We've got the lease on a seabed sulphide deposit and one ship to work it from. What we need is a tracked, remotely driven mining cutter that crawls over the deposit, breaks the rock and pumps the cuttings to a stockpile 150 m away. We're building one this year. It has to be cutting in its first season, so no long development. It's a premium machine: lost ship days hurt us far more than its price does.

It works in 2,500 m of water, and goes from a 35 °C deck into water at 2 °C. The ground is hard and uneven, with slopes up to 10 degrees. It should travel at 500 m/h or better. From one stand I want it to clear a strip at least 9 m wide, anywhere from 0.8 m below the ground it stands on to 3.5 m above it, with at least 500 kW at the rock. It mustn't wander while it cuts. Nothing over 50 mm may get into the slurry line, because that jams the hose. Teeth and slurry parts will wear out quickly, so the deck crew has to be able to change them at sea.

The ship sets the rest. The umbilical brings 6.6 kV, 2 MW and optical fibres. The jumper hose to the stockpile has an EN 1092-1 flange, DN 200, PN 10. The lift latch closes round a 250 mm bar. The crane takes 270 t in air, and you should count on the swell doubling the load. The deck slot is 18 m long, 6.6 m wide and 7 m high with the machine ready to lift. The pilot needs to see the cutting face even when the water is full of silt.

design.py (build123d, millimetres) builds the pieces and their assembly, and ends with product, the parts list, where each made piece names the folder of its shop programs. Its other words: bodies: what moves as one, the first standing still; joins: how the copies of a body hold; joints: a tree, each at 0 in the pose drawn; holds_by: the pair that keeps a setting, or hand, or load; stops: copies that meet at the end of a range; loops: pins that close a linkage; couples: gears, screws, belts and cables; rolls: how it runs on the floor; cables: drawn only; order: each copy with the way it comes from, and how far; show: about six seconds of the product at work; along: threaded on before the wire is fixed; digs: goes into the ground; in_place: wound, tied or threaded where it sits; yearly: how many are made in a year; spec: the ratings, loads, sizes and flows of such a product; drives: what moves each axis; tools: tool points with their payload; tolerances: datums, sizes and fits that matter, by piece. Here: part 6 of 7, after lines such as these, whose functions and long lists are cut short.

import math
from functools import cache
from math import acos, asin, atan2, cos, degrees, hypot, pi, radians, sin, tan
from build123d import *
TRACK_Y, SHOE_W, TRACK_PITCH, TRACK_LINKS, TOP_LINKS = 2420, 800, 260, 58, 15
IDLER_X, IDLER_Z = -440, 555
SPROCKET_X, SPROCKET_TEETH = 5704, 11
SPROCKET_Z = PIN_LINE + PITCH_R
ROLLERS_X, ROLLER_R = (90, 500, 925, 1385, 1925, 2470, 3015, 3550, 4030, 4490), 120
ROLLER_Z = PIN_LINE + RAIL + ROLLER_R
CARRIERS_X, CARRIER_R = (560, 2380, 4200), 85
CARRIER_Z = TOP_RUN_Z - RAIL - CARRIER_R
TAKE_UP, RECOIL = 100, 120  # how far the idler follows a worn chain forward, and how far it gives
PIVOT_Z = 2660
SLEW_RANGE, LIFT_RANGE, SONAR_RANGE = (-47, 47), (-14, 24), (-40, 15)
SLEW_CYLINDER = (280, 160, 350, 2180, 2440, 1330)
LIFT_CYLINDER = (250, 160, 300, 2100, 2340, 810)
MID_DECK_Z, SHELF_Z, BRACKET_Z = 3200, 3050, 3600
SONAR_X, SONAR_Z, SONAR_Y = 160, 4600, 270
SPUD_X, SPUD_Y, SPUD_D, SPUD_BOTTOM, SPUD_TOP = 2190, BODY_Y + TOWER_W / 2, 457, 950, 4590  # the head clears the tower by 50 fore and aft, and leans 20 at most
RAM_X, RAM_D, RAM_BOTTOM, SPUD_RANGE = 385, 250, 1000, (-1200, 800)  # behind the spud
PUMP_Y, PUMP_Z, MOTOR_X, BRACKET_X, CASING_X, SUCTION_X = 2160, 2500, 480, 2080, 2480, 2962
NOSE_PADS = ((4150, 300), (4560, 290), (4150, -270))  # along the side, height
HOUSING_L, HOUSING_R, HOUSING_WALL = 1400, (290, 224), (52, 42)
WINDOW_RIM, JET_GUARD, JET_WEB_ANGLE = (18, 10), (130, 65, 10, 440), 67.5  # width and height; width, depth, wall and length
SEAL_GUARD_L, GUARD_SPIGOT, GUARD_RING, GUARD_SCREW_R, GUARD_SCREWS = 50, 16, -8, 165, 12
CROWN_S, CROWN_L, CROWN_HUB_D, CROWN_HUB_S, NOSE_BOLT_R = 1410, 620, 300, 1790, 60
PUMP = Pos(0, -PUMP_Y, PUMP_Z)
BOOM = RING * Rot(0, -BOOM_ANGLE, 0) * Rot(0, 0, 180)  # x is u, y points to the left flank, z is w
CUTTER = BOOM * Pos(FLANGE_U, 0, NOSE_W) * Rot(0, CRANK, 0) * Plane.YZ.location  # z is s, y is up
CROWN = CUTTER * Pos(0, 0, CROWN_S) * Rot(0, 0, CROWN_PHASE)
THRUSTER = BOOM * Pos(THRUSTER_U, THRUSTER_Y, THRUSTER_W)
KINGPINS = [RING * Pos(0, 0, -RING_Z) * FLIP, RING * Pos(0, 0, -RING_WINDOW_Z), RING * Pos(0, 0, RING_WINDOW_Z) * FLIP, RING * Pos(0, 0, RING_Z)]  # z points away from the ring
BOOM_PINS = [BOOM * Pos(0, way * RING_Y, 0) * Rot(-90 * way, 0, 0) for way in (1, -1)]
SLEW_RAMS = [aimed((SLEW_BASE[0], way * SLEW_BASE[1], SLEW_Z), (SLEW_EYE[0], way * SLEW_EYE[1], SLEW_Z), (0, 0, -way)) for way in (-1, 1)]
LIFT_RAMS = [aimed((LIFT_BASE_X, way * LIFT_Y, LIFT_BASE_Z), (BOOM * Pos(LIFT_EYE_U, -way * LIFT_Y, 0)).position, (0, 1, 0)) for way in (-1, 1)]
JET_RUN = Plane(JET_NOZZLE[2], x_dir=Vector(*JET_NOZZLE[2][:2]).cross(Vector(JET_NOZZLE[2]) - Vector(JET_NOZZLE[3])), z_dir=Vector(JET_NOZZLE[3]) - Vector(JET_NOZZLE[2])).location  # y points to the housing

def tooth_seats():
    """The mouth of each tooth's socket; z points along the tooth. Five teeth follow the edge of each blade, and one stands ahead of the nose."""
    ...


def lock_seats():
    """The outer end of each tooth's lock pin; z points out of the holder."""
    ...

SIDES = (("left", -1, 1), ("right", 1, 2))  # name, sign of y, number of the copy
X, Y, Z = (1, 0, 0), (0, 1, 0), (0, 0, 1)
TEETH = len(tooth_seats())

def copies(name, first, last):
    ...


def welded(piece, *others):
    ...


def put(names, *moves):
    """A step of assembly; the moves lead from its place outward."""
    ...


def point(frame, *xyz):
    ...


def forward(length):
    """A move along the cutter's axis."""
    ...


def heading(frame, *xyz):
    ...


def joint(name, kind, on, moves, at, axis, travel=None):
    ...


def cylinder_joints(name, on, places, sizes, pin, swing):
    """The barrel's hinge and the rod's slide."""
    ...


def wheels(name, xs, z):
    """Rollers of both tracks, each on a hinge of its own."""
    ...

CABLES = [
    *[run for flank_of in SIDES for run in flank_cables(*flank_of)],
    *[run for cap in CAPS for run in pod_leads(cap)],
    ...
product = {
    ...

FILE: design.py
    "joins": [
        *[[f"Main bush-{k}", f"Bush sleeve-{k}", "press"] for k in range(1, 7)],
        *[[f"Pivot seal-{k}", f"Main bush-{(k + 1) // 2}", "press"] for k in range(1, 13)],
        *[[f"Tooth pin-{k}", f"Tooth holder-{k}", "press"] for k in range(1, TEETH + 1)],
        *welded("Crown-1", *copies("Tooth holder", 1, TEETH)),
        *[[name, "Boom flange-1", "press"] for name in copies("Flange dowel", 1, 4)],
        *[[f"Bearing cup-{k}", "Bearing cartridge-1", "press"] for k in (1, 2, 3)],
        *[[f"Bearing cone-{k}", "Cutter shaft-1", "press"] for k in (1, 2, 3)],
        ["Cutter seal-1", "Seal guard-1", "press"],
        *[[f"Pod clamp-{k}", f"Pod tube-{(k + 1) // 2}", "clamp"] for k in range(1, 5)],
        # Arc welds. Thick plates are preheated; their bevels and the beads aren't drawn
        # chassis
        *welded("Beam sole-2", "Beam sole-1"),
        *welded("Beam sole-4", "Beam sole-3"),
        *welded("Beam web-1", "Beam sole-1"),
        *welded("Beam web-2", "Beam sole-2", "Beam web-1"),
        *welded("Beam web-3", "Beam sole-1"),
        *welded("Beam web-4", "Beam sole-2", "Beam web-3"),
        *welded("Beam web-5", "Beam sole-3"),
        *welded("Beam web-6", "Beam sole-4", "Beam web-5"),
        *welded("Beam web-7", "Beam sole-3"),
        *welded("Beam web-8", "Beam sole-4", "Beam web-7"),
        *welded("Beam top-1", "Beam web-1", "Beam web-3"),
        *welded("Beam top-2", "Beam top-1", "Beam web-2", "Beam web-4"),
        *welded("Beam top-3", "Beam web-5", "Beam web-7"),
        *welded("Beam top-4", "Beam top-3", "Beam web-6", "Beam web-8"),
        *welded("Beam step-1", "Beam web-1", "Beam web-3"),
        *welded("Beam step-2", "Beam web-2", "Beam web-4"),
        *welded("Beam step-3", "Beam web-5", "Beam web-7"),
        *welded("Beam step-4", "Beam web-6", "Beam web-8"),
        *welded("Beam tie-1", "Beam sole-1", "Beam sole-3", "Beam top-1", "Beam top-3", "Beam web-3", "Beam web-5"),
        *welded("Beam tie-2", "Beam sole-2", "Beam sole-4", "Beam top-2", "Beam top-4", "Beam web-4", "Beam web-6"),
        *welded("Beam tie-3", "Beam sole-1", "Beam sole-3", "Beam top-1", "Beam top-3", "Beam web-3", "Beam web-5"),
        *welded("Beam tie-4", "Beam sole-2", "Beam sole-4", "Beam top-2", "Beam top-4", "Beam web-4", "Beam web-6"),
        *welded("Body floor-1", "Beam tie-3", "Beam top-1", "Beam top-3"),
        *welded("Body floor-2", "Beam tie-4", "Beam top-2", "Beam top-4", "Body floor-1"),
        *welded("Front bulkhead-1", "Beam top-1", "Body floor-1"),
        *welded("Front bulkhead-2", "Beam top-2", "Body floor-2", "Front bulkhead-1"),
        *welded("Rear bulkhead-1", "Beam top-3", "Body floor-1"),
        *welded("Rear bulkhead-2", "Beam top-4", "Body floor-2", "Rear bulkhead-1"),
        *welded("Slew base lug-1", "Rear bulkhead-1"),
        *welded("Slew base lug-2", "Rear bulkhead-1"),
        *welded("Slew base lug-3", "Rear bulkhead-2"),
        *welded("Slew base lug-4", "Rear bulkhead-2"),
        *welded("Pipe stand-1", "Body floor-1", "Body floor-2"),
        *welded("Hose flange-1", "Slurry cross pipe-1"),
        *welded("Body web front-1", "Beam tie-1", "Beam top-1", "Body floor-1", "Front bulkhead-1"),
        *welded("Body web front-2", "Beam tie-2", "Beam top-2", "Body floor-2", "Front bulkhead-2"),
        *welded("Body web rear-1", "Beam tie-1", "Beam top-3", "Body floor-1", "Body web front-1", "Rear bulkhead-1"),
        *welded("Body web rear-2", "Beam tie-2", "Beam top-4", "Body floor-2", "Body web front-2", "Rear bulkhead-2"),
        *welded("Slurry elbow-1", "Slurry cross pipe-1"),
        *welded("Suction flange-1", "Slurry elbow-1"),
        *welded("Mid deck-1", "Body web front-1", "Body web rear-1", "Front bulkhead-1", "Rear bulkhead-1"),
        *welded("Mid deck-2", "Body web front-2", "Body web rear-2", "Front bulkhead-2", "Mid deck-1", "Rear bulkhead-2"),
        *welded("Body roof-1", "Body web front-1", "Body web rear-1", "Front bulkhead-1", "Rear bulkhead-1"),
        *welded("Body roof-2", "Body roof-1", "Body web front-2", "Body web rear-2", "Front bulkhead-2", "Rear bulkhead-2"),
        *welded("Foot lug-1", "Beam top-1", "Beam top-2", "Beam web-1", "Beam web-2"),
        *welded("Inner lug-1", "Front bulkhead-1", "Front bulkhead-2"),
        *welded("Inner lug-2", "Front bulkhead-1", "Front bulkhead-2"),
        *welded("Head lug-1", "Body roof-1", "Body roof-2", "Front bulkhead-1", "Front bulkhead-2"),
        *welded("Pin sleeve-1", "Foot lug-1"),
        *welded("Pin sleeve-2", "Inner lug-1"),
        *welded("Pin sleeve-3", "Inner lug-2"),
        *welded("Pin sleeve-4", "Head lug-1"),
        *welded("Foot lug doubler-1", "Beam web-1", "Beam web-2", "Foot lug-1"),
        *welded("Inner lug doubler-1", "Front bulkhead-1", "Front bulkhead-2", "Inner lug-1"),
        *welded("Inner lug doubler-2", "Front bulkhead-1", "Front bulkhead-2", "Inner lug-2"),
        *welded("Head lug doubler-1", "Head lug-1"),
        *welded("Head lug rib-1", "Head lug-1", "Head lug doubler-1"),
        *welded("Head lug rib-2", "Head lug-1", "Head lug doubler-1"),
        *welded("Sonar cheek-1", "Head lug doubler-1"),
        *welded("Sonar cheek-2", "Head lug doubler-1"),
        *welded("Lift rail-1", "Body roof-1", "Rear bulkhead-1"),
        *welded("Lift rail-2", "Body roof-2", "Rear bulkhead-2"),
        *welded("Pedestal-1", "Body roof-2", "Front bulkhead-2"),
        *welded("Bulkhead seat-1", "Pedestal-1"),
        *welded("Side girder front-1", "Beam top-1", "Beam top-3"),
        *welded("Side girder front-2", "Beam top-2", "Beam top-4"),
        *welded("Side deck-1", "Body web front-1", "Body web rear-1", "Front bulkhead-1", "Rear bulkhead-1", "Side girder front-1"),
        *welded("Side deck-2", "Body web front-2", "Body web rear-2", "Front bulkhead-2", "Rear bulkhead-2", "Side girder front-2"),
        *welded("Leg rib-1", "Beam step-1", "Side deck-1", "Side girder front-1"),
        *welded("Leg rib-2", "Beam step-2", "Side deck-2", "Side girder front-2"),
        *welded("Leg rib-3", "Beam step-3", "Side deck-1", "Side girder front-1"),
        *welded("Leg rib-4", "Beam step-4", "Side deck-2", "Side girder front-2"),
        *welded("Leg core-1", "Beam step-1", "Leg rib-1", "Side girder front-1"),
        *welded("Leg core-2", "Beam step-2", "Leg rib-2", "Side girder front-2"),
        *welded("Leg core-3", "Beam step-1", "Leg rib-1", "Side girder front-1"),
        *welded("Leg core-4", "Beam step-2", "Leg rib-2", "Side girder front-2"),
        *welded("Leg core-5", "Beam step-3", "Leg rib-3", "Side girder front-1"),
        *welded("Leg core-6", "Beam step-4", "Leg rib-4", "Side girder front-2"),
        *welded("Leg core-7", "Beam step-3", "Leg rib-3", "Side girder front-1"),
        *welded("Leg core-8", "Beam step-4", "Leg rib-4", "Side girder front-2"),
        *welded("Leg rib-5", "Beam step-1", "Leg core-1", "Side deck-1", "Side girder front-1"),
        *welded("Leg rib-6", "Beam step-2", "Leg core-2", "Side deck-2", "Side girder front-2"),
        *welded("Leg rib-7", "Beam step-1", "Leg core-3", "Side deck-1", "Side girder front-1"),
        *welded("Leg rib-8", "Beam step-2", "Leg core-4", "Side deck-2", "Side girder front-2"),
        *welded("Leg rib-9", "Beam step-3", "Leg core-5", "Side deck-1", "Side girder front-1"),
        *welded("Leg rib-10", "Beam step-4", "Leg core-6", "Side deck-2", "Side girder front-2"),
        *welded("Leg rib-11", "Beam step-3", "Leg core-7", "Side deck-1", "Side girder front-1"),
        *welded("Leg rib-12", "Beam step-4", "Leg core-8", "Side deck-2", "Side girder front-2"),
        *welded("Front outrigger-1", "Beam top-1", "Side deck-1", "Side girder front-1"),
        *welded("Front outrigger-2", "Beam top-2", "Side deck-2", "Side girder front-2"),
        *welded("Rear outrigger-1", "Side deck-1", "Side girder front-1"),
        *welded("Rear outrigger-2", "Side deck-2", "Side girder front-2"),
        *welded("Rear outrigger-3", "Side deck-1", "Side girder front-1"),
        *welded("Rear outrigger-4", "Side deck-2", "Side girder front-2"),
        *welded("Cradle rail-1", "Front outrigger-1", "Rear outrigger-1", "Rear outrigger-3", "Side deck-1"),
        *welded("Cradle rail-2", "Front outrigger-1", "Rear outrigger-1", "Rear outrigger-3"),
        *welded("Cradle rail-3", "Front outrigger-2", "Rear outrigger-2", "Rear outrigger-4", "Side deck-2"),
        *welded("Cradle rail-4", "Front outrigger-2", "Rear outrigger-2", "Rear outrigger-4"),
        *welded("Cradle plate-1", "Cradle rail-1", "Cradle rail-2"),
        *welded("Cradle plate-2", "Cradle rail-3", "Cradle rail-4"),
        *welded("Tower shelf-1", "Body web front-1", "Body web rear-1", "Front bulkhead-1"),
        *welded("Tower shelf-2", "Body web front-2", "Body web rear-2", "Front bulkhead-2"),
        *welded("Guide frame-1", "Body web front-1", "Body web rear-1", "Side deck-1"),
        *welded("Guide frame-2", "Body web front-2", "Body web rear-2", "Side deck-2"),
        *welded("Guide frame-3", "Body web front-1", "Body web rear-1", "Tower shelf-1"),
        *welded("Guide frame-4", "Body web front-2", "Body web rear-2", "Tower shelf-2"),
        *welded("Tower post-1", "Tower shelf-1"),
        *welded("Tower post-2", "Body web front-1", "Tower shelf-1"),
        *welded("Tower post-3", "Tower shelf-1"),
        *welded("Tower post-4", "Body web rear-1", "Tower shelf-1"),
        *welded("Tower post-5", "Body web front-2", "Tower shelf-2"),
        *welded("Tower post-6", "Tower shelf-2"),
        *welded("Tower post-7", "Body web rear-2", "Tower shelf-2"),
        *welded("Tower post-8", "Tower shelf-2"),
        *welded("Front tower cheek-1", "Body roof-1", "Body web front-1", "Tower post-2", "Tower shelf-1"),
        *welded("Front tower cheek-2", "Body roof-2", "Body web front-2", "Tower post-5", "Tower shelf-2"),
        *welded("Rear tower cheek-1", "Body web rear-1", "Tower post-3", "Tower post-4", "Tower shelf-1"),
        *welded("Rear tower cheek-2", "Body web rear-2", "Tower post-7", "Tower post-8", "Tower shelf-2"),
        *welded("Tower head side-1", "Tower post-1", "Tower post-3"),
        *welded("Tower head side-2", "Tower post-2", "Tower post-4"),
        *welded("Tower head side-3", "Tower post-5", "Tower post-7"),
        *welded("Tower head side-4", "Tower post-6", "Tower post-8"),
        *welded("Tower head end-1", "Tower post-1", "Tower post-2"),
        *welded("Tower head end-2", "Tower post-3", "Tower post-4"),
        *welded("Tower head end-3", "Tower post-5", "Tower post-6"),
        *welded("Tower head end-4", "Tower post-7", "Tower post-8"),
        *welded("Tower rung side-1", "Tower post-1", "Tower post-3"),
        *welded("Tower rung side-2", "Tower post-2", "Tower post-4"),
        *welded("Tower rung side-3", "Tower post-5", "Tower post-7"),
        *welded("Tower rung side-4", "Tower post-6", "Tower post-8"),
        *welded("Tower rung end-1", "Tower post-1", "Tower post-2"),
        *welded("Tower rung end-2", "Tower post-3", "Tower post-4"),
        *welded("Tower rung end-3", "Tower post-5", "Tower post-6"),
        *welded("Tower rung end-4", "Tower post-7", "Tower post-8"),
        *welded("Tower crown frame-1", "Tower head end-1", "Tower head end-2", "Tower head side-1", "Tower head side-2", *copies("Tower post", 1, 4)),
        *welded("Tower crown frame-2", "Tower head end-3", "Tower head end-4", "Tower head side-3", "Tower head side-4", *copies("Tower post", 5, 8)),
        *welded("Shoulder arm-1", "Tower shelf-1"),
        *welded("Shoulder arm-2", "Tower shelf-2"),
        *welded("Shoulder arm cap-1", "Shoulder arm-1"),
        *welded("Shoulder arm cap-2", "Shoulder arm-2"),
        *welded("Camera guard-1", "Shoulder arm-1", "Shoulder arm cap-1"),
        *welded("Camera guard-2", "Shoulder arm-2", "Shoulder arm cap-2"),
        *welded("Junction shelf-1", "Body web rear-1", "Rear bulkhead-1", "Rear tower cheek-1"),
        *welded("Junction shelf-2", "Body web rear-2", "Rear bulkhead-2", "Rear tower cheek-2"),
        *welded("Junction stay-1", "Junction shelf-1", "Rear bulkhead-1"),
        *welded("Junction stay-2", "Junction shelf-2", "Rear bulkhead-2"),
        *welded("Junction guard-1", "Junction shelf-1"),
        *welded("Junction guard-2", "Junction shelf-2"),
        *welded("Keel-1", "Beam top-3", "Beam web-7", "Rear bulkhead-1"),
        *welded("Keel-2", "Beam top-4", "Beam web-8", "Rear bulkhead-2"),
        *welded("Deck joist-1", "Keel-1", "Keel-2"),
        *welded("Deck joist-2", "Keel-1", "Keel-2"),
        *welded("Deck joist-3", "Keel-1", "Keel-2"),
        *welded("Deck joist-4", "Keel-1", "Keel-2"),
        *welded("Side girder rear-1", "Deck joist-1", "Deck joist-2", "Side girder front-1"),
        *welded("Side girder rear-2", "Deck joist-1", "Deck joist-2", "Side girder front-2"),
        *welded("Tail girder-1", "Deck joist-3", "Deck joist-4", "Side girder rear-1"),
        *welded("Tail girder-2", "Deck joist-3", "Deck joist-4", "Side girder rear-2"),
        *welded("Deck sole-1", "Deck joist-1", "Keel-1", "Rear bulkhead-1"),
        *welded("Deck sole-2", "Deck joist-1", "Keel-2", "Rear bulkhead-2"),
        *welded("Deck sole-3", "Deck joist-2", "Deck sole-1", "Keel-1", "Tail girder-1"),
        *welded("Deck sole-4", "Deck joist-2", "Deck sole-2", "Keel-2", "Tail girder-2"),
        *welded("Deck sole-5", "Deck joist-3", "Deck joist-4", "Deck sole-3", "Keel-1", "Tail girder-1"),
        *welded("Deck sole-6", "Deck joist-3", "Deck joist-4", "Deck sole-4", "Keel-2", "Tail girder-2"),
        *welded("Belly plate-1", "Beam web-7", "Beam web-8", "Keel-1", "Keel-2"),
        *welded("Belly plate-2", "Belly plate-1", "Keel-1", "Keel-2"),
        *welded("Belly plate-3", "Belly plate-2", "Keel-1", "Keel-2"),
        *welded("Rear deck-1", "Deck joist-1", "Rear bulkhead-1", "Side deck-1", "Side girder rear-1"),
        *welded("Rear deck-2", "Deck joist-1", "Rear bulkhead-2", "Rear deck-1", "Side deck-2", "Side girder rear-2"),
        *welded("Rear deck-3", "Deck joist-2", "Rear deck-1", "Side girder rear-1", "Tail girder-1"),
        *welded("Rear deck-4", "Deck joist-2", "Rear deck-2", "Rear deck-3", "Side girder rear-2", "Tail girder-2"),

        *welded("Rear deck-5", "Deck joist-3", "Deck joist-4", "Rear deck-3", "Tail girder-1"),
        *welded("Rear deck-6", "Deck joist-3", "Deck joist-4", "Rear deck-4", "Rear deck-5", "Tail girder-2"),
        *welded("Tail plate-1", "Deck joist-4", "Rear deck-5", "Rear deck-6"),
        *welded("Truss post-1", "Rear deck-3", "Rear deck-5"),
        *welded("Truss post-2", "Rear deck-4", "Rear deck-6"),
        *welded("Truss brace-1", "Rear deck-3"),
        *welded("Truss brace-2", "Rear deck-4"),
        *welded("Truss flange-1", "Rear bulkhead-1", "Truss brace-1", "Truss post-1"),
        *welded("Truss flange-2", "Rear bulkhead-2", "Truss brace-2", "Truss post-2"),
        *welded("Truss web-1", "Rear bulkhead-1", "Truss flange-1"),
        *welded("Truss web-2", "Rear bulkhead-2", "Truss flange-2"),
        *welded("Truss web-3", "Rear bulkhead-1", "Truss flange-1"),
        *welded("Truss web-4", "Rear bulkhead-2", "Truss flange-2"),
        *welded("Truss flange-3", "Rear bulkhead-1", "Truss web-1", "Truss web-3"),
        *welded("Truss flange-4", "Rear bulkhead-2", "Truss web-2", "Truss web-4"),
        *welded("Riser plate-1", "Truss flange-3", "Truss flange-4"),
        *welded("Termination seat-1", "Truss flange-3", "Truss flange-4"),
        # track frame
        *welded("Track floor rear-1", "Track floor front-1"),
        *welded("Track floor rear-2", "Track floor front-2"),
        *welded("Tensioner wall-1", "Track floor front-1"),
        *welded("Tensioner wall-2", "Track floor front-2"),
        *welded("Track side front-1", "Tensioner wall-1", "Track floor front-1"),
        *welded("Track side front-2", "Tensioner wall-1", "Track floor front-1"),
        *welded("Track side front-3", "Tensioner wall-2", "Track floor front-2"),
        *welded("Track side front-4", "Tensioner wall-2", "Track floor front-2"),
        *welded("Track side rear-1", "Track floor rear-1", "Track side front-1"),
        *welded("Track side rear-2", "Track floor rear-1", "Track side front-2"),
        *welded("Track side rear-3", "Track floor rear-2", "Track side front-3"),
        *welded("Track side rear-4", "Track floor rear-2", "Track side front-4"),
        *welded("Track top front-1", "Tensioner wall-1", "Track side front-1", "Track side front-2"),
        *welded("Track top front-2", "Tensioner wall-2", "Track side front-3", "Track side front-4"),
        *welded("Track top rear-1", "Track side front-1", "Track side front-2", "Track side rear-1", "Track side rear-2", "Track top front-1"),
        *welded("Track top rear-2", "Track side front-3", "Track side front-4", "Track side rear-3", "Track side rear-4", "Track top front-2"),
        *welded("Idler guard-1", "Track side front-1"),
        *welded("Idler guard-2", "Track side front-2"),
        *welded("Idler guard-3", "Track side front-3"),
        *welded("Idler guard-4", "Track side front-4"),
        *welded("Idler slide-1", "Idler guard-1"),
        *welded("Idler slide-2", "Idler guard-2"),
        *welded("Idler slide-3", "Idler guard-1"),
        *welded("Idler slide-4", "Idler guard-2"),
        *welded("Idler slide-5", "Idler guard-3"),
        *welded("Idler slide-6", "Idler guard-4"),
        *welded("Idler slide-7", "Idler guard-3"),
        *welded("Idler slide-8", "Idler guard-4"),
        *[seam for k in range(1, 5) for seam in welded(f"Idler cover pad-{k}", f"Idler cover-{k}")],
        *welded("Drive plate-1", "Track side rear-2"),
        *welded("Drive plate-2", "Track side rear-3"),
        *welded("Drive doubler-1", "Drive plate-1", "Track side rear-2"),
        *welded("Drive doubler-2", "Drive plate-2", "Track side rear-3"),
        *welded("Sprocket guard-1", "Track side rear-1"),
        *welded("Sprocket guard-2", "Track side rear-4"),
        *welded("Rock guard-1", "Track side front-1", "Track side rear-1"),
        *welded("Rock guard-2", "Track side front-4", "Track side rear-4"),
        *welded("Rock guard-3", "Track side rear-1"),
        *welded("Rock guard-4", "Track side rear-4"),
        *welded("Nose port ring-1", "Track side front-1"),
        *welded("Nose port ring-2", "Track side front-4"),
        *welded("Tensioner port ring-1", "Track side front-1"),
        *welded("Tensioner port ring-2", "Track side front-4"),
        *welded("Hand hole ring-1", "Track side front-1"),
        *welded("Hand hole ring-2", "Track side front-4"),
        *welded("Beam pad-1", "Track side front-1", "Track side front-2", "Track top front-1"),
        *welded("Beam pad-2", "Track side rear-1", "Track side rear-2", "Track top rear-1"),
        *welded("Beam pad-3", "Track side front-3", "Track side front-4", "Track top front-2"),
        *welded("Beam pad-4", "Track side rear-3", "Track side rear-4", "Track top rear-2"),
        # ring
        *welded("Ring face-2", "Ring face-1"),
        *welded("Ring bearing plate-1", "Ring face-1", "Ring face-2"),
        *welded("Ring bearing plate-2", "Ring face-1", "Ring face-2"),
        *welded("Ring bearing plate-3", "Ring face-1", "Ring face-2"),
        *welded("Ring bearing plate-4", "Ring face-1", "Ring face-2"),
        *welded("Ring post plate-1", "Ring face-1"),
        *welded("Ring post plate-2", "Ring face-2"),
        *welded("Ring post liner-1", "Ring face-1"),
        *welded("Ring post liner-2", "Ring face-2"),
        *welded("Ring corner plate-1", "Ring face-1"),
        *welded("Ring corner plate-2", "Ring face-1"),
        *welded("Ring corner plate-3", "Ring face-2"),
        *welded("Ring corner plate-4", "Ring face-2"),
        *welded("Ring face-3", *copies("Ring bearing plate", 1, 4), "Ring corner plate-1", "Ring corner plate-2", "Ring post liner-1", "Ring post plate-1"),
        *welded("Ring face-4", *copies("Ring bearing plate", 1, 4), "Ring corner plate-3", "Ring corner plate-4", "Ring face-3", "Ring post liner-2", "Ring post plate-2"),
        *welded("Bush sleeve-1", "Ring bearing plate-1"),
        *welded("Bush sleeve-2", "Ring bearing plate-2"),
        *welded("Bush sleeve-3", "Ring bearing plate-3"),
        *welded("Bush sleeve-4", "Ring bearing plate-4"),
        *welded("Bush sleeve-5", "Ring post liner-1", "Ring post plate-1"),
        *welded("Bush sleeve-6", "Ring post liner-2", "Ring post plate-2"),
        *welded("Lift lug-1", "Ring face-3"),
        *welded("Lift lug-2", "Ring face-3"),
        *welded("Lift lug-3", "Ring face-4"),
        *welded("Lift lug-4", "Ring face-4"),
        *welded("Slew lug-1", "Ring face-1"),
        *welded("Slew lug-2", "Ring face-2"),
        *welded("Slew lug-3", "Ring face-1"),
        *welded("Slew lug-4", "Ring face-2"),
        *welded("Ring manifold seat-1", "Ring face-3", "Ring face-4"),
        # boom
        *welded("Boom chord-1", "Boom root wall-1"),
        *welded("Boom chord-2", "Boom root wall-1"),
        *welded("Boom chord-3", "Boom root wall-1"),
        *welded("Boom chord-4", "Boom root wall-1"),
        *welded("Boom lug wall-1", *copies("Boom chord", 1, 4)),
        *welded("Lift lug-5", "Boom lug wall-1"),
        *welded("Lift lug-6", "Boom lug wall-1"),
        *welded("Lift lug-7", "Boom lug wall-1"),
        *welded("Lift lug-8", "Boom lug wall-1"),
        *welded("Boom diaphragm-1", "Boom chord-1", "Boom chord-3", "Boom lug wall-1"),
        *welded("Boom diaphragm-2", "Boom chord-2", "Boom chord-4", "Boom lug wall-1"),
        *welded("Deck cleat-1", "Boom chord-2"),
        *welded("Deck cleat-2", "Boom chord-4"),
        *welded("Boom neck wall-1", *copies("Boom chord", 1, 4), "Boom diaphragm-1", "Boom diaphragm-2"),
        *welded("Boom root backing-1", "Boom chord-1", "Boom chord-2"),
        *welded("Boom root backing-2", "Boom chord-3", "Boom chord-4"),
        *welded("Boom root plate-1", "Boom chord-1", "Boom chord-2", "Boom root backing-1"),
        *welded("Boom root plate-2", "Boom chord-3", "Boom chord-4", "Boom root backing-2"),
        *welded("Boom cheek-1", "Boom root plate-1"),
        *welded("Boom cheek-2", "Boom root plate-2"),
        *welded("Pin sleeve-5", "Boom cheek-1"),
        *welded("Pin sleeve-6", "Boom cheek-2"),
        *welded("Boom gusset-1", "Boom chord-1", "Boom chord-2", "Boom root backing-1", "Boom root plate-1"),
        *welded("Boom gusset-2", "Boom chord-3", "Boom chord-4", "Boom root backing-2", "Boom root plate-2"),
        *welded("Boom collar-1", "Boom chord-1", "Boom chord-2"),
        *welded("Boom collar-2", "Boom chord-3", "Boom chord-4"),
        *[seam for k in (1, 2) for seam in welded(f"Boom inner cheek-{k}", "Boom root wall-1", f"Inner pin sleeve-{k}")],
        *[seam for k in range(6) for seam in welded(f"Boom fork web-{k + 1}", f"Boom inner cheek-{1 + (k + 1) % 2}", f"Boom root backing-{1 + (k + 1) % 2}")],
        *welded("Boom deck-1", "Boom lug wall-1", "Boom neck wall-1", "Boom root wall-1", "Deck cleat-2"),
        *welded("Boom deck-2", "Boom deck-1", "Boom lug wall-1", "Boom neck wall-1", "Boom root wall-1", "Deck cleat-1"),
        *welded("Nose top-1", "Boom neck wall-1"),
        *welded("Nose bottom-1", "Boom neck wall-1"),
        *welded("Nose liner-1", "Boom neck wall-1", "Nose bottom-1", "Nose top-1"),
        *welded("Nose liner-2", "Boom neck wall-1", "Nose bottom-1", "Nose top-1"),
        *welded("Nose side-1", "Boom neck wall-1", "Nose liner-1"),
        *welded("Nose side-2", "Boom neck wall-1", "Nose liner-2"),
        *welded("Boom flange-1", "Nose bottom-1", "Nose liner-1", "Nose liner-2", "Nose side-1", "Nose side-2", "Nose top-1"),
        *[seam for k in range(2 * len(NOSE_PADS)) for seam in welded(f"Nose pad-{k + 1}", f"Nose side-{1 + k // len(NOSE_PADS)}")],
        *welded("Slurry hanger-1", "Nose bottom-1"),
        *welded("Slurry hanger-2", "Nose bottom-1"),
        *welded("Slurry root hanger-1", "Boom deck-1", "Boom deck-2"),
        *welded("Slurry nose pipe-1", "Slurry nose flange-1"),
        *welded("Slurry riser pipe-1", "Slurry nose pipe-1"),
        *welded("Slurry root pipe-1", "Slurry riser pipe-1"),
        *welded("Slurry collar-1", "Slurry root pipe-1"),
        *welded("Slurry pipe band-1", "Slurry nose pipe-1"),
        ["Slurry pipe band-2", "Slurry nose pipe-1", "clamp"],
        ["Slurry pipe band-3", "Slurry nose pipe-1", "clamp"],
        ["Slurry pipe band-4", "Slurry root pipe-1", "clamp"],
        *welded("Jet saddle front-1", "Nose top-1"),
        *welded("Jet saddle front-2", "Nose top-1"),
        *welded("Jet saddle rear-1", "Boom deck-2"),
        *welded("Jet saddle rear-2", "Boom deck-2"),
        *welded("Jet pipe stub-1", "Boom flange-1"),
        *welded("Jet pipe front-1", "Jet saddle front-1", "Jet saddle front-2"),
        *[["Jet pipe sleeve-1", pipe, "press"] for pipe in ("Jet pipe stub-1", "Jet pipe front-1")],
        *[[clamp, "Jet pipe sleeve-1", "clamp"] for clamp in copies("Jet pipe clamp", 1, 2)],
        *welded("Jet flange tapped-1", "Jet pipe front-1"),
        *welded("Jet pipe rear-1", "Jet flange-1", "Jet saddle rear-1", "Jet saddle rear-2"),
        *welded("Thruster pad-1", "Boom deck-1", "Boom deck-2"),
        *welded("Thruster guard-1", "Boom deck-1", "Boom deck-2"),
        *welded("Hose guard-1", "Boom deck-1", "Boom deck-2"),
        *welded("Camera guard-5", "Nose top-1"),
        *welded("Boom lifting eye-1", "Boom chord-2"),
        *welded("Boom lifting eye-2", "Boom chord-4"),
        # housing
        *welded("Cutter housing-1", "Housing flange-1"),
        *welded("Suction duct-1", "Housing flange-1"),
        *welded("Jet nozzle pipe-1", "Housing flange-1"),
        *welded("Back plate-1", "Cutter housing-1", "Jet nozzle pipe-1", "Suction duct-1"),
        *welded("Bearing cartridge-1", "Back plate-1"),
        *welded("Jet pipe guard-1", "Jet nozzle pipe-1"),
        *welded("Depth marker-1", "Jet nozzle pipe-1"),
        *welded("Jet pipe web-1", "Cutter housing-1"),
        *welded("Suction hood-1", "Back plate-1"),
        *welded("Sizing grille-1", "Suction hood-1"),
        # crown
        *welded("Crown hub-1", "Crown-1"),
        # spud
        *welded("Spud head-1", "Spud tube-1"),
        *welded("Spud head-2", "Spud tube-2"),
        *welded("Spud eye-1", "Spud head-1"),
        *welded("Spud eye-2", "Spud head-2"),
        *welded("Spud head-1", "Spud lug-1", "Spud lug-2"),
        *welded("Spud head-2", "Spud lug-3", "Spud lug-4"),
        *welded("Tail seat-1", "Rear deck-5"),
        *welded("Tail seat-2", "Rear deck-6"),
        *[seam for k, post in enumerate((1, 3, 6, 8)) for seam in welded(f"Tower post-{post}", *copies("Tower clamp", 2 * k + 1, 2 * k + 2))],
        *welded("Spud blade-1", "Spud tube-1"),
        *welded("Spud blade-2", "Spud tube-2"),
        *welded("Spud fin-1", "Spud blade-1", "Spud tube-1"),
        *welded("Spud fin-2", "Spud blade-1", "Spud tube-1"),
        *welded("Spud fin-3", "Spud blade-2", "Spud tube-2"),
        *welded("Spud fin-4", "Spud blade-2", "Spud tube-2"),
        # rack
        *welded("Rack post-1", "Rack floor-1"),
        *welded("Rack post-2", "Rack floor-1"),
        *welded("Rack post-3", "Rack floor-1"),
        *welded("Rack post-4", "Rack floor-1"),
        *welded("Rack post-5", "Rack floor-1"),
        *welded("Rack post-6", "Rack floor-1"),
        *welded("Rack post-7", "Rack floor-2"),
        *welded("Rack post-8", "Rack floor-2"),
        *welded("Rack post-9", "Rack floor-2"),
        *welded("Rack post-10", "Rack floor-2"),
        *welded("Rack post-11", "Rack floor-2"),
        *welded("Rack post-12", "Rack floor-2"),
        *welded("Rack shelf-1", *copies("Rack post", 1, 6)),
        *welded("Rack shelf-2", *copies("Rack post", 7, 12)),
        *welded("Rack rail-1", "Rack post-1", "Rack post-3", "Rack post-5"),
        *welded("Rack rail-2", "Rack post-2", "Rack post-4", "Rack post-6"),
        *welded("Rack rail-3", "Rack post-7", "Rack post-9", "Rack post-11"),
        *welded("Rack rail-4", "Rack post-8", "Rack post-10", "Rack post-12"),
        *welded("Rack tie-1", "Rack rail-1", "Rack rail-2"),
        *welded("Rack tie-2", "Rack rail-1", "Rack rail-2"),
        *welded("Rack tie-3", "Rack rail-3", "Rack rail-4"),
        *welded("Rack tie-4", "Rack rail-3", "Rack rail-4"),
        *welded("Rack roof-1", "Rack rail-1", "Rack rail-2", "Rack tie-1", "Rack tie-2"),
        *welded("Rack roof-2", "Rack rail-3", "Rack rail-4", "Rack tie-3", "Rack tie-4"),
        *welded("Pedestal-2", "Rack roof-1"),
        *welded("Pedestal-3", "Rack roof-2"),
        *welded("Camera guard-3", "Pedestal-2"),
        *welded("Camera guard-4", "Pedestal-3"),
        *welded("Rack handrail-1", "Rack roof-1"),
        *welded("Rack handrail-2", "Rack roof-2"),
    ],
    "joints": [
        joint("slew", "hinge", "chassis", "ring", (0, 0, PIVOT_Z), Z, SLEW_RANGE),
        joint("lift", "hinge", "ring", "boom", (0, 0, PIVOT_Z), Y, LIFT_RANGE),
        joint("cutter", "hinge", "boom", "cutter", point(CUTTER, 0, 0, HOUSING_L), heading(CUTTER, 0, 0, -1)),
        joint("thruster", "hinge", "boom", "propeller", THRUSTER.position, Y),
        joint("pump", "hinge", "chassis", "impeller", point(PUMP, BRACKET_X, 0, 0), X),
        joint("sonar tilt", "hinge", "chassis", "sonar", (SONAR_X, 0, SONAR_Z), Y, SONAR_RANGE),
        *[joint(f"{name} track", "hinge", "chassis", f"{name} sprocket", (SPROCKET_X, way * TRACK_Y, SPROCKET_Z), Y) for name, way, k in SIDES],
        *[{**joint(f"{name} recoil", "slide", "chassis", f"{name} yoke", (IDLER_X, way * TRACK_Y, IDLER_Z), X, (-TAKE_UP, RECOIL)), "holds_by": [f"Tensioner-{k}", f"Idler yoke-{k}"]} for name, way, k in SIDES],
        *[joint(f"{name} idler", "hinge", f"{name} yoke", f"{name} idler", (IDLER_X, way * TRACK_Y, IDLER_Z), Y) for name, way, k in SIDES],
        *[joint(f"{name} spud", "slide", "chassis", f"{name} spud", (SPUD_X, way * SPUD_Y, SHELF_Z), Z, SPUD_RANGE) for name, way, k in SIDES],
        *[j for name, way, k in SIDES for j in cylinder_joints(f"{name} slew", "chassis", SLEW_RAMS[k - 1], SLEW_CYLINDER, Z, (-20, 20))],
        *[j for name, way, k in SIDES for j in cylinder_joints(f"{name} lift", "ring", LIFT_RAMS[k - 1], LIFT_CYLINDER, Y, (-20, 30))],
        *wheels("roller", ROLLERS_X, ROLLER_Z),
        *wheels("carrier", CARRIERS_X, CARRIER_Z),
    ],
    "stops": [{"joint": f"{name} recoil", "at": end, "between": [f"Idler yoke-{k}", f"Tensioner-{k}"]} for name, way, k in SIDES for end in (-TAKE_UP, RECOIL)],
    "loops": [
        *[{"between": [f"{name} slew rod", "ring"], "at": list(SLEW_RAMS[k - 1][1].position), "axis": Z} for name, way, k in SIDES],
        *[{"between": [f"{name} lift rod", "boom"], "at": list(LIFT_RAMS[k - 1][1].position), "axis": Y} for name, way, k in SIDES],
    ],
    "couples": [{"follows": f"{name} idler", "drive": f"{name} track", "between": [f"Idler wheel-{k}", f"Sprocket-{k}"], "belt": f"Track-{k}"} for name, way, k in SIDES],
    "rolls": {"along": [-1, 0, 0], "wheels": [[f"{name} track", f"Sprocket-{k}"] for name, way, k in SIDES]},
    "drives": [
        {"joint": "slew", "by": ["Slew barrel-1", "Slew rod-1"], "rated": 2200000, "peak": 3310000, "speed": 2, "brake": True},  # peak: at 350 bar in mid-range; 1770000 at the ends
        {"joint": "lift", "by": ["Lift barrel-1", "Lift rod-1"], "rated": 3500000, "peak": 3850000, "speed": 1.5, "brake": True},
        {"joint": "cutter", "by": ["Reducer case-1", "Reducer output-1"], "rated": 130000, "peak": 140000, "speed": 264},  # 600 kW at 44 rpm
        {"joint": "thruster", "by": ["Thruster duct-1", "Thruster propeller-1"], "rated": 400, "peak": 450, "speed": 7200},
        {"joint": "pump", "by": ["Pump motor-1", "Pump rotor-1"], "rated": 4340, "peak": 8000, "speed": 5940},
        {"joint": "sonar tilt", "by": ["Sonar tilt drive-1", "Sonar head-1"], "rated": 600, "peak": 700, "speed": 10, "brake": True},
        *[{"joint": f"{name} track", "by": [f"Travel motor-{k}", f"Drive hub-{k}"], "rated": 200000, "peak": 220000, "speed": 21, "brake": True} for name, way, k in SIDES],  # 600 m/h
        *[{"joint": f"{name} spud", "by": [f"Spud barrel-{k}", f"Spud rod-{k}"], "rated": 480000, "peak": 500000, "speed": 50, "brake": True} for name, way, k in SIDES],
    ],
    "tools": [{"on": "Crown-1", "at": point(CROWN, 180, 0, CROWN_L), "payload_kg": 0}],
    "digs": [*copies("Spud tube", 1, 2), *copies("Spud blade", 1, 2), *copies("Spud fin", 1, 4), "Crown-1", "Crown hub-1", "Nose cap-1", *copies("Tooth", 1, TEETH), *copies("Tooth holder", 1, TEETH)],
    "cables": CABLES,
    "order": [
        *[{"group": f"idler cover {k}", "steps": [put([f"Idler cover-{k}"]), put([f"Idler cover pad-{k}"], (0, 100 if k % 2 else -100, 0))]} for k in range(1, 5)],
        *[{"group": f"bush {k}", "steps": [put([f"Main bush-{k}"]), put([f"Pivot seal-{2 * k - 1}"], heading(pivot, 0, 0, 50)), put([f"Pivot seal-{2 * k}"], heading(pivot, 0, 0, -50))]}
          for k, pivot in enumerate(KINGPINS + BOOM_PINS, 1)],
        {"group": "left track", "steps": [
            put(["Track floor front-1"]),
            put(["Track floor rear-1"], (0, 0, 100)),
            put(["Tensioner wall-1"], (0, 0, 50)),
            put(["Track side front-1", "Track side front-2"], (0, 0, 650)),
            put(["Track side rear-1", "Track side rear-2"], (0, 0, 700)),
            put(["Track top front-1"], (0, 0, 100)),
            put(["Track top rear-1"], (0, 0, 100)),
            put(["Idler guard-1", "Idler guard-2"], (0, 0, 700)),
            put([*copies("Idler slide", 1, 4)], (0, 0, 400)),
            put(["Drive plate-1"], (0, 0, 650)),
            put(["Drive doubler-1"], (0, 0, 650)),
            put(["Sprocket guard-1"], (0, 0, 650)),
            put(["Rock guard-1", "Rock guard-3"], (0, 0, 900)),
            put(["Nose port ring-1"], (0, 0, 550)),
            put(["Tensioner port ring-1"], (0, 0, 550)),
            put(["Hand hole ring-1"], (0, 0, 600)),
            put(["Beam pad-1", "Beam pad-2"], (0, 0, 200)),
            put(["Idler yoke-1", "Tensioner-1", "Idler wheel-1"], (-1700, 0, 0)),
            put(["@idler cover 1"], (0, -300, 0)),
            put(["@idler cover 2"], (0, 300, 0)),
            put(copies("Cap screw M24x70", 29, 30), (0, -300, 0)),
            put(copies("Cap screw M24x70", 31, 32), (0, 300, 0)),
            put(["Bolt M24x90-1", "Bolt M24x90-2"], (0, -0, -450)),
            put(["Roller axle-1", "Roller shell-1"], (6150, 0, 0)),
            put(["Roller axle-2", "Roller shell-2"], (5750, 0, 0)),
            put(["Roller axle-3", "Roller shell-3"], (5350, 0, 0)),
            put(["Roller axle-4", "Roller shell-4"], (4900, 0, 0)),
            put(["Roller axle-5", "Roller shell-5"], (4350, 0, 0)),
            put(["Roller axle-6", "Roller shell-6"], (3800, 0, 0)),
            put(["Roller axle-7", "Roller shell-7"], (3250, 0, 0)),
            put(["Roller axle-8", "Roller shell-8"], (2700, 0, 0)),
            put(["Roller axle-9", "Roller shell-9"], (2250, 0, 0)),
            put(["Roller axle-10", "Roller shell-10"], (1750, 0, 0)),
            put([*copies("Bolt M24x90", 5, 44)], (0, -0, -400)),
            put(["Carrier stand-1", "Carrier shell-1"], (0, 0, 200)),
            put(["Carrier stand-2", "Carrier shell-2"], (0, 0, 450)),
            put(["Carrier stand-3", "Carrier shell-3"], (0, 0, 450)),
            put([*copies("Bolt M24x90", 85, 90)], (0, 0, 95), (0, -450, 0)),
            put(["Travel motor-1", "Drive hub-1"], (0, -1150, 0)),
            put([*copies("Bolt M24x200", 1, 24)], (0, 500, -0)),
            put(["Sprocket-1"], (0, -550, 0)),
            put([*copies("Bolt M24x120", 1, 22)], (0, -600, 0)),
        ]},
        {"group": "right track", "steps": [
            put(["Track floor front-2"]),
            put(["Track floor rear-2"], (0, 0, 100)),
            put(["Tensioner wall-2"], (0, 0, 50)),
            put(["Track side front-3", "Track side front-4"], (0, 0, 650)),
            put(["Track side rear-3", "Track side rear-4"], (0, 0, 700)),
            put(["Track top front-2"], (0, 0, 100)),
            put(["Track top rear-2"], (0, 0, 100)),
            put(["Idler guard-3", "Idler guard-4"], (0, 0, 700)),
            put([*copies("Idler slide", 5, 8)], (0, 0, 400)),
            put(["Drive plate-2"], (0, 0, 650)),
            put(["Drive doubler-2"], (0, 0, 650)),
            put(["Sprocket guard-2"], (0, 0, 650)),
            put(["Rock guard-2", "Rock guard-4"], (0, 0, 900)),
            put(["Nose port ring-2"], (0, 0, 550)),
            put(["Tensioner port ring-2"], (0, 0, 550)),
            put(["Hand hole ring-2"], (0, 0, 600)),
            put(["Beam pad-3", "Beam pad-4"], (0, 0, 200)),
            put(["Idler yoke-2", "Tensioner-2", "Idler wheel-2"], (-1700, 0, 0)),
            put(["@idler cover 3"], (0, -300, 0)),
            put(["@idler cover 4"], (0, 300, 0)),
            put(copies("Cap screw M24x70", 33, 34), (0, -300, 0)),
            put(copies("Cap screw M24x70", 35, 36), (0, 300, 0)),
            put(["Bolt M24x90-3", "Bolt M24x90-4"], (0, -0, -450)),
            put(["Roller axle-11", "Roller shell-11"], (6150, 0, 0)),
            put(["Roller axle-12", "Roller shell-12"], (5750, 0, 0)),
            put(["Roller axle-13", "Roller shell-13"], (5350, 0, 0)),
            put(["Roller axle-14", "Roller shell-14"], (4900, 0, 0)),
            put(["Roller axle-15", "Roller shell-15"], (4350, 0, 0)),
            put(["Roller axle-16", "Roller shell-16"], (3800, 0, 0)),
            put(["Roller axle-17", "Roller shell-17"], (3250, 0, 0)),
            put(["Roller axle-18", "Roller shell-18"], (2700, 0, 0)),
            put(["Roller axle-19", "Roller shell-19"], (2250, 0, 0)),
            put(["Roller axle-20", "Roller shell-20"], (1750, 0, 0)),
            put([*copies("Bolt M24x90", 45, 84)], (0, -0, -400)),
            put(["Carrier stand-4", "Carrier shell-4"], (0, 0, 200)),
            put(["Carrier stand-5", "Carrier shell-5"], (0, 0, 450)),
            put(["Carrier stand-6", "Carrier shell-6"], (0, 0, 450)),
            put([*copies("Bolt M24x90", 91, 96)], (0, 0, 95), (0, 450, 0)),
            put(["Travel motor-2", "Drive hub-2"], (0, 1150, 0)),
            put([*copies("Bolt M24x200", 25, 48)], (0, -500, -0)),
            put(["Sprocket-2"], (0, 550, 0)),
            put([*copies("Bolt M24x120", 23, 44)], (0, 600, 0)),
        ]},
        {"group": "ring", "steps": [
            put(["Ring face-1"]),
            put(["Ring face-2"], (0, 0, 2700)),
            put([*copies("Ring bearing plate", 1, 4)], (0, 0, 2700)),
            put(["Ring post plate-1", "Ring post plate-2"], (0, 0, 2300)),
            put(["Ring post liner-1", "Ring post liner-2"], (0, 0, 2100)),
            put(["Ring corner plate-1"], (0, -300, 0)),
            put(["Ring corner plate-2"], (0, 0, 450)),
            put(["Ring corner plate-3"], (0, 300, 0)),
            put(["Ring corner plate-4"], (0, 0, 450)),
            put(["Ring face-3"], (0, 0, 2700)),
            put(["Ring face-4"], (0, 0, 2700)),
            put([*copies("Bush sleeve", 1, 4)], (0, 0, 2700)),
            put(["Bush sleeve-5"], (0, -250, 0)),
            put(["Bush sleeve-6"], (0, 250, 0)),
            put([*copies("Lift lug", 1, 4)], (0, 0, 2700)),
            put([*copies("Slew lug", 1, 4)], (150, 0, 0)),
            put(["Ring manifold seat-1"], (0, 0, 450)),
            put(["Ring hatch-1"], (0, -258.9, -151.55)),
            put(["Ring hatch-2"], (0, -258.9, 151.55)),
            put(["Ring hatch-3"], (0, 258.9, -151.55)),
            put(["Ring hatch-4"], (0, 258.9, 151.55)),
            put([*copies("Bolt M12x35", 1, 6)], (0, -258.9, -151.55)),
            put([*copies("Bolt M12x35", 7, 12)], (0, -258.9, 151.55)),
            put([*copies("Bolt M12x35", 13, 18)], (0, 258.9, -151.55)),
            put([*copies("Bolt M12x35", 19, 24)], (0, 258.9, 151.55)),
            put(["@bush 1"], (0, 0, -250)),
            put(["@bush 2"], (0, 0, 280), (-850, 0, 0)),
            put(["@bush 3"], (0, 0, -280), (-850, 0, 0)),
            put(["@bush 4"], (0, 0, 250)),
            put(["@bush 5"], (0, -300, 0)),
            put(["@bush 6"], (0, 300, 0)),
        ]},
        {"group": "left spud", "steps": [
            put(["Spud tube-1"]),
            put(["Spud head-1"], (0, 0, 50)),
            put(["Spud eye-1"], (0, 0, 50)),
            put(["Spud blade-1"], (0, -300, 0)),
            put(["Spud fin-1"], (0, -250, 0)),
            put(["Spud fin-2"], (0, 250, 0)),
            put(copies("Spud lug", 1, 2), (0, 0, 100)),
            put(["Spud barrel-1", "Spud rod-1", *copies("Spud trunnion block", 1, 2)], (500, 0, 0)),
            put(["Eye pin-9"], (0, -400, 0)),
            put(["Pin keeper-9"], (0, -150, 0)),
            put(copies("Bolt M16x45", 73, 76), (0, -150, 0)),
        ]},
        {"group": "right spud", "steps": [
            put(["Spud tube-2"]),
            put(["Spud head-2"], (0, 0, 50)),
            put(["Spud eye-2"], (0, 0, 50)),
            put(["Spud blade-2"], (0, 300, 0)),
            put(["Spud fin-3"], (0, -250, 0)),
            put(["Spud fin-4"], (0, 250, 0)),
            put(copies("Spud lug", 3, 4), (0, 0, 100)),
            put(["Spud barrel-2", "Spud rod-2", *copies("Spud trunnion block", 3, 4)], (500, 0, 0)),
            put(["Eye pin-10"], (0, 400, 0)),
            put(["Pin keeper-10"], (0, 150, 0)),
            put(copies("Bolt M16x45", 77, 80), (0, 150, 0)),
        ]},
        {"group": "left rack", "steps": [
            put(["Rack floor-1"]),
            put([*copies("Rack post", 1, 6)], (0, 0, 50)),
            put(["Rack shelf-1"], (0, 0, 600)),
            put(["Rack rail-1", "Rack rail-2"], (0, 0, 50)),
            put(["Rack tie-1", "Rack tie-2"], (0, 0, 150)),
            put(["Rack roof-1"], (0, 0, 50)),
            put(["Pedestal-2"], (0, 0, 50)),
            put(["Camera guard-3"], (0, 0, 50)),
            put(["Rack handrail-1"], (0, 0, 750)),
        ]},
        {"group": "right rack", "steps": [
            put(["Rack floor-2"]),
            put([*copies("Rack post", 7, 12)], (0, 0, 50)),
            put(["Rack shelf-2"], (0, 0, 600)),
            put(["Rack rail-3", "Rack rail-4"], (0, 0, 50)),
            put(["Rack tie-3", "Rack tie-4"], (0, 0, 150)),
            put(["Rack roof-2"], (0, 0, 50)),
            put(["Pedestal-3"], (0, 0, 50)),
            put(["Camera guard-4"], (0, 0, 50)),
            put(["Rack handrail-2"], (0, 0, 750)),
        ]},
        {"group": "left front cap", "steps": [
            put(["Pod cap-1"]),
            put(["Pod seal-1"], (50, 0, 0)),
            put(["Pod connector-1"], (-50, 0, -0)),
            put([*copies("Standoff", 1, 4)], (50, 0, 0)),
            put(["Control board-1"], (0, 0, 200)),
            put([*copies("Cap screw M3x6", 1, 4)], (50, 0, 0)),
        ]},
        {"group": "left rear cap", "steps": [
            put(["Pod cap-2"]),
            put(["Pod seal-2"], (-50, 0, 0)),
            put(["Pod connector-2"], (50, 0, 0)),
            put([*copies("Standoff", 5, 8)], (-50, 0, -0)),
            put(["Control board-2"], (0, 0, 200)),
            put([*copies("Cap screw M3x6", 5, 8)], (-50, 0, -0)),
        ]},
        {"group": "left pod", "steps": [
            put(["Pod tube-1"]),
            put(["@left front cap"], (-100, 0, 0)),
            put(["@left rear cap"], (100, 0, 0)),
            put([*copies("Cap screw M8x45", 1, 6)], (-150, 0, -0)),
            put([*copies("Cap screw M8x45", 7, 12)], (150, 0, 0)),
            put(["Pod clamp-1"], (-200, 0, 0)),
            put(["Pod clamp-2"], (200, 0, 0)),
        ]},
        {"group": "right front cap", "steps": [
            put(["Pod cap-3"]),
            put(["Pod seal-3"], (50, 0, 0)),
            put(["Pod connector-3"], (-50, 0, -0)),
            put([*copies("Standoff", 9, 12)], (50, 0, 0)),
            put(["Control board-3"], (0, 0, 200)),
            put([*copies("Cap screw M3x6", 9, 12)], (50, 0, 0)),
        ]},
        {"group": "right rear cap", "steps": [
            put(["Pod cap-4"]),
            put(["Pod seal-4"], (-50, 0, 0)),
            put(["Pod connector-4"], (50, 0, 0)),
            put([*copies("Standoff", 13, 16)], (-50, 0, -0)),
            put(["Control board-4"], (0, 0, 200)),
            put([*copies("Cap screw M3x6", 13, 16)], (-50, 0, -0)),
        ]},
        {"group": "right pod", "steps": [
            put(["Pod tube-2"]),
            put(["@right front cap"], (-100, 0, 0)),
            put(["@right rear cap"], (100, 0, 0)),
            put([*copies("Cap screw M8x45", 13, 18)], (-150, 0, -0)),
            put([*copies("Cap screw M8x45", 19, 24)], (150, 0, 0)),
            put(["Pod clamp-3"], (-200, 0, 0)),
            put(["Pod clamp-4"], (200, 0, 0)),
        ]},
        {"group": "boom pipe", "steps": [
            put(["Slurry nose pipe-1"]),
            put(["Slurry nose flange-1"], forward(200)),
            put(["Slurry pipe band-1"], heading(BOOM, 0, 0, -200)),
            put(["Slurry riser pipe-1"], heading(BOOM, -300, 0, 0)),
            put(["Slurry root pipe-1"], heading(BOOM, -300, 0, 0)),
            put(["Slurry collar-1"], heading(BOOM, -200, 0, 0)),
        ]},
        {"group": "pump spool", "steps": [
            put(["Slurry elbow-1"]),
            put(["Suction flange-1"], (-200, 0, 0)),
            put(["Slurry cross pipe-1"], (0, 200, 0)),
            put(["Hose flange-1"], (0, 200, 0)),
        ]},
        {"group": "boom", "steps": [
            put(["Boom root wall-1"]),
            put([*copies("Boom chord", 1, 4)], (-246.02, 0, 1327.39)),
            put(["Boom lug wall-1"], (-236.91, 0, 1278.23)),
            put([*copies("Lift lug", 5, 8)], (-209.57, 0, 1130.74)),
            put(["Boom diaphragm-1", "Boom diaphragm-2"], (-227.79, 0, 1229.07)),
            put(["Deck cleat-1", "Deck cleat-2"], (-109.34, 0, 589.95)),
            put(["Boom neck wall-1"], (-145.79, 0, 786.6)),
            put(["Boom root backing-1", "Boom root backing-2"], (-145.79, 0, 786.6)),
            put(["Boom root plate-1", "Boom root plate-2"], (-164.01, 0, 884.93)),
            put(["Boom cheek-1", "Boom cheek-2"], (-164.01, 0, 884.93)),
            put(["Pin sleeve-5"], (-0, -200, -0)),
            put(["Pin sleeve-6"], (0, 200, 0)),
            put(copies("Boom inner cheek", 1, 2), heading(BOOM, -1400, 0, 0)),
            put(["Inner pin sleeve-1"], (0, 200, 0), heading(BOOM, -600, 0, 0)),
            put(["Inner pin sleeve-2"], (0, -200, 0), heading(BOOM, -600, 0, 0)),
            put(copies("Boom fork web", 3, 4), heading(BOOM, 0, 0, 600)),
            put(copies("Boom fork web", 1, 2), heading(BOOM, 0, 0, -400)),
            put(copies("Boom fork web", 5, 6), heading(BOOM, 0, 0, 400)),
            put(["Boom gusset-1", "Boom gusset-2"], (-3097.25, 0, -574.04)),
            put(["Boom collar-1", "Boom collar-2"], (-273.35, 0, 1474.88)),
            put(["Boom deck-1"], (-136.68, 0, 737.44)),
            put(["Boom deck-2"], (-136.68, 0, 737.44)),
            put(["Nose top-1"], (-18.22, 0, 98.33)),
            put(["Nose bottom-1"], (36.45, -0, -196.65)),
            put(["Nose liner-1", "Nose liner-2"], (-300.69, 0, 1622.37)),
            put(["Nose side-1", "Nose side-2"], (-300.69, 0, 1622.37)),
            put(["Boom flange-1"], (154.9, -0, -835.77)),
            put(copies("Nose pad", 1, 3), (0, -1000, 0)),
            put(copies("Nose pad", 4, 6), (0, 1000, 0)),
            put(["Slurry hanger-1", "Slurry hanger-2"], (118.45, -0, -639.12)),
            put(["Slurry root hanger-1"], (318.91, -0, -1720.7)),
            put(["Jet pipe stub-1"], heading(BOOM, -50, 0, 0), heading(BOOM, 0, 0, 1000)),
            put(["Jet pipe sleeve-1"], heading(BOOM, -100, 0, 0), heading(BOOM, 0, 0, 1000)),
            put(["Jet pipe clamp-1"], heading(BOOM, -200, 0, 0), heading(BOOM, 0, 0, 1000)),
            put(["Jet pipe clamp-2"], heading(BOOM, -100, 0, 0), heading(BOOM, 0, 0, 1000)),
            put(["Jet saddle front-1", "Jet saddle front-2"], (-191.35, 0, 1032.42)),
            put(["Jet saddle rear-1", "Jet saddle rear-2"], (-127.56, 0, 688.28)),
            put(["Jet pipe front-1"], heading(BOOM, -100, 0, 0), heading(BOOM, 0, 0, 1000)),
            put(["Jet flange tapped-1"], (-145.79, 0, 786.6)),
            put(["Jet flange-1"], (-145.79, 0, 786.6)),
            put(["Jet pipe rear-1"], (-136.68, 0, 737.44)),
            put(["Thruster pad-1"], (-109.34, 0, 589.95)),
            put(["Thruster guard-1"], (-118.45, 0, 639.12)),
            put(["Hose guard-1"], (-136.68, 0, 737.44)),
            put(["Camera guard-5"], heading(BOOM, 0, 0, 700)),
            put(["Boom lifting eye-1", "Boom lifting eye-2"], (-100.23, 0, 540.79)),
            put([*copies("Bolt M16x45", 17, 20)], (4473.81, -0, 829.17)),
            put(["Bolt M16x45-21", "Bolt M16x45-22"], (49.16, -0, 9.11), (-0, -1150, -0)),
            put(["Jet pump-1"], (2507.3, -0, 464.7)),
            put(["Bolt M16x45-23", "Bolt M16x45-24"], (-109.34, 0, 589.95)),
            put(["@boom pipe"], heading(BOOM, 0, 0, -900)),
            put(copies("Slurry pipe band", 2, 4), heading(BOOM, 0, 0, -900)),
            put(copies("Bolt M16x60", 5, 10), heading(BOOM, 0, 0, -900)),
            put(["Compensator-15"], heading(BOOM, 0, 0, 20), heading(BOOM, 120, 95, 0), heading(BOOM, 0, 0, 1300)),
            put(["Bolt M12x35-78"], heading(BOOM, 0, 0, 490), heading(BOOM, 240, 95, 0), heading(BOOM, 0, 0, 900)),
            put(["Bolt M12x35-79"], heading(BOOM, 0, 0, 1400)),
            put(["Nose sonar-1"], heading(BOOM, 900, 0, 0)),
            put(copies("Bolt M12x35", 80, 81), heading(BOOM, 0, 0, 600)),
            put(["Slurry end flange-1"], (1622.37, -0, 300.69)),
            put(copies("Cap screw M8x45", 25, 36), (1622.37, -0, 300.69)),
            put(["Hose end-4"], (1622.37, -0, 300.69)),
            put([*copies("Bolt M20x60", 141, 148)], (1622.37, -0, 300.69)),
            put(["Hose bulkhead-2"], (-118.45, 0, 639.12)),
            put(["Bolt M16x45-59", "Bolt M16x45-60"], (-118.45, 0, 639.12)),
            put(["Thruster duct-1", "Thruster propeller-1"], (0, 1300, 0)),
            put(["Bolt M16x45-41"], (-9.11, 0, 49.16), (0, 1100, 0)),
            put(["Bolt M16x45-42"], (-10.93, 0, 59), (0, 1250, 0)),
            put(["Bolt M16x45-43"], (-9.11, 0, 49.16), (0, 1100, 0)),
            put(["Bolt M16x45-44"], (-10.93, 0, 59), (0, 1250, 0)),
        ]},
        {"group": "shaft", "steps": [
            put(["Cutter shaft-1"]),
            put(["Shaft collar-1"], forward(800)),
        ]},
        {"group": "reducer", "steps": [
            put(["Reducer case-1", "Reducer output-1"]),
            put(["Spigot seal-1"], (-184.1, 0, -78.15)),
        ]},
        {"group": "sleeve", "steps": [put(["Seal sleeve-1"]), put(["Sleeve seal-1"], forward(100))]},
        {"group": "seal guard", "steps": [put(["Seal guard-1"]), put(["Cutter seal-1"], forward(-100)), put(["Spigot seal-2"], forward(-100))]},
        {"group": "nose cap", "steps": [put(["Nose cap-1"]), put(["Nose seal-1"], forward(-100))]},
        {"group": "crown", "steps": [
            put(["Crown-1"]),
            put(["Crown hub-1"], forward(500)),
            *[put([f"Tooth holder-{k}"], heading(CROWN * seat, 0, 0, 600)) for k, seat in enumerate(tooth_seats(), 1)],
        ]},
        {"group": "cutter", "steps": [
            put(["Housing flange-1"]),
            put(["Cutter housing-1"], (-368.2, 0, -156.29)),
            put(["Suction duct-1"], (-782.43, 0, -332.12)),
            put(["Jet nozzle pipe-1"], (-1150.63, 0, -488.41)),
            put(["Back plate-1"], (-322.18, 0, -136.76)),
            put(["Bearing cartridge-1"], (-460.25, 0, -195.37)),
            put(["Jet pipe guard-1"], heading(CUTTER * JET_RUN, 0, -500, 0)),
            put(["Depth marker-1"], (0, 0, 700)),
            put(["Jet pipe web-1"], heading(CUTTER * Rot(0, 0, JET_WEB_ANGLE), 0, 700, 0)),
            put(["Suction hood-1"], (-460.25, 0, -195.37)),
            put(["Sizing grille-1"], forward(500)),
            put(["Bearing cup-1", "Bearing cone-1"], (1610.88, -0, 683.78)),
            put(["Bearing cup-2", "Bearing cone-2"], forward(250)),
            put(["Bearing cup-3", "Bearing cone-3"], forward(250)),
            put(["@shaft"], (2209.21, -0, 937.75)),
            put(["@sleeve"], forward(500)),
            put(["@seal guard"], forward(500)),
            put(copies("Cap screw M10x70", 1, GUARD_SCREWS), forward(500)),
            put(["@reducer"], (1518.83, -0, 644.71)),
            put([*copies("Cap screw M24x70", 1, 28)], (690.38, -0, 293.05)),
            put(["@crown"], (-782.43, 0, -332.12)),
            put(["@nose cap"], forward(300)),
            put(copies("Bolt M24x90", 97, 100), forward(300)),
            *[put([f"Tooth-{k}"], heading(CROWN * seat, 0, 0, 600)) for k, seat in enumerate(tooth_seats(), 1)],
            *[put([f"Tooth pin-{k}"], heading(CROWN * seat, 0, 0, 600)) for k, seat in enumerate(lock_seats(), 1)],
        ]},
        put(["Beam sole-1"]),
        put(["Beam sole-2"], (0, 0, 100)),
        put(["Beam tie-1"], (0, 0, 100)),
        put(["Beam sole-3"], (0, 0, 500)),
        put(["Beam sole-4"], (0, 0, 500)),
        put(["Beam web-1"], (0, 0, 400)),
        put(["Beam web-2", "Beam web-3"], (0, 0, 400)),
        put(["Beam web-4", "Beam web-5"], (0, 0, 400)),
        put(["Beam web-6", "Beam web-7"], (0, 0, 400)),
        put(["Beam web-8"], (0, 0, 400)),
        put(["Beam top-1"], (0, 0, 100)),
        put(["Beam top-2", "Beam top-3"], (0, 0, 100)),
        put(["Beam top-4"], (0, 0, 100)),
        put([*copies("Beam step", 1, 4)], (0, 0, 250)),
        put([*copies("Beam tie", 2, 4)], (0, 0, 500)),
        put(["Body floor-1"], (0, 0, 50)),
        put(["Body floor-2"], (0, 0, 200)),
        put(["Front bulkhead-1"], (0, 0, 200)),
        put(["Front bulkhead-2"], (0, 0, 2750)),
        put(["Rear bulkhead-1"], (0, 0, 2750)),
        put(["Rear bulkhead-2"], (0, 0, 2750)),
        put([*copies("Slew base lug", 1, 4)], (0, 0, 1350)),
        put(["Pipe stand-1"], (0, 0, 2600)),
        put(["Body web front-1", "Body web front-2"], (0, 0, 2750)),
        put(["Body web rear-1"], (0, -2000, 0)),
        put(["Body web rear-2"], (0, 0, 2750)),
        put(["Mid deck-1"], (0, 0, 850)),
        put(["Mid deck-2"], (0, 0, 850)),
        put(["Body roof-1"], (0, 0, 200)),
        put(["Body roof-2"], (0, 0, 200)),
        put(["Foot lug-1"], (0, 0, 2900)),
        put(["Inner lug-1", "Inner lug-2"], (0, 0, 2150)),
        put(["Head lug-1"], (0, 0, 50)),
        put([*copies("Pin sleeve", 1, 4)], (0, 0, 3050)),
        put(["Foot lug doubler-1"], (0, -3750, 0)),
        put(["Inner lug doubler-1", "Inner lug doubler-2"], (0, -3550, 0)),
        put(["Head lug doubler-1"], (0, 0, 50)),
        put(["Head lug rib-1", "Head lug rib-2"], (-300, 0, 0)),
        put(["Sonar cheek-1", "Sonar cheek-2"], (0, 0, 50)),
        put(["Lift rail-1", "Lift rail-2"], (0, 0, 700)),
        put(["Pedestal-1"], (0, 0, 700)),
        put(["Bulkhead seat-1"], (0, 0, 350)),
        put(["Side girder front-1"], (0, -1100, 0)),
        put(["Side girder front-2"], (0, 0, 3450)),
        put(["Side deck-1"], (0, -1850, 0)),
        put(["Side deck-2"], (0, 1850, 0)),
        put([*copies("Leg rib", 1, 4)], (0, 0, 3600)),
        put([*copies("Leg core", 1, 6)], (0, 0, 3600)),
        put(["Leg core-7"], (0, -1050, 0)),
        put(["Leg core-8"], (0, 0, 3600)),
        put([*copies("Leg rib", 5, 10)], (0, 0, 3600)),
        put(["Leg rib-11"], (0, -1050, 0)),
        put(["Leg rib-12"], (0, 0, 3600)),
        put(["Front outrigger-1", "Front outrigger-2"], (0, 0, 3500)),
        put([*copies("Rear outrigger", 1, 4)], (0, 0, 3200)),
        put([*copies("Cradle rail", 1, 4)], (0, 0, 2900)),
        put(["Cradle plate-1", "Cradle plate-2"], (0, 0, 2750)),
        put(["Tower shelf-1"], (0, -1850, 0)),
        put(["Tower shelf-2"], (0, 1850, 0)),
        put(["Guide frame-1", "Guide frame-2"], (-3300, 0, 0)),
        put(["Guide frame-3"], (0, -1850, 0)),
        put(["Guide frame-4"], (0, 1850, 0)),
        put([*copies("Tower post", 1, 8)], (0, 0, 1700)),
        put(["Front tower cheek-1", "Front tower cheek-2"], (0, 0, 3300)),
        put(["Rear tower cheek-1", "Rear tower cheek-2"], (0, 0, 3300)),
        put([*copies("Tower head side", 1, 4)], (0, 0, 850)),
        put([*copies("Tower head end", 1, 4)], (0, 0, 350)),
        put(["Tower rung side-1"], (0, -1200, 0)),
        put(["Tower rung side-2", "Tower rung side-3"], (-3200, 0, 0)),
        put(["Tower rung side-4"], (0, 1200, 0)),
        put(["Tower rung end-1", "Tower rung end-2"], (0, -1800, 0)),
        put(["Tower rung end-3", "Tower rung end-4"], (0, 1800, 0)),
        put(["Tower crown frame-1", "Tower crown frame-2"], (0, 0, 50)),
        put(["Shoulder arm-1"], (0, -1350, 0)),
        put(["Shoulder arm-2"], (0, 1350, 0)),
        put(["Shoulder arm cap-1", "Shoulder arm cap-2"], (0, 0, 3350)),
        put(["Camera guard-1", "Camera guard-2"], (0, 0, 3050)),
        put(["Junction shelf-1", "Junction shelf-2"], (0, 0, 2750)),
        put(["Junction stay-1"], (0, -1850, 0)),
        put(["Junction stay-2"], (0, 1850, 0)),
        put(["Junction guard-1", "Junction guard-2"], (0, 0, 2700)),
        put(["Keel-1", "Keel-2"], (0, 0, 5250)),
        put([*copies("Deck joist", 1, 4)], (0, 0, 4850)),
        put(["Side girder rear-1", "Side girder rear-2"], (0, 0, 4850)),
        put(["Tail girder-1", "Tail girder-2"], (0, 0, 4900)),
        put(["Deck sole-1"], (0, -2250, 0)),
        put(["Deck sole-2"], (0, 2250, 0)),
        put(["Deck sole-3", "Deck sole-4"], (2750, 0, 0)),
        put(["Deck sole-5", "Deck sole-6"], (1400, 0, 0)),
        put(["Belly plate-1"], (0, -3750, 0)),
        put(["Belly plate-2"], (0, -3750, 0)),
        put(["Belly plate-3"], (0, -3750, 0)),
        put(["Rear deck-1"], (0, 0, 4600)),
        put(["Rear deck-2"], (0, 0, 4600)),
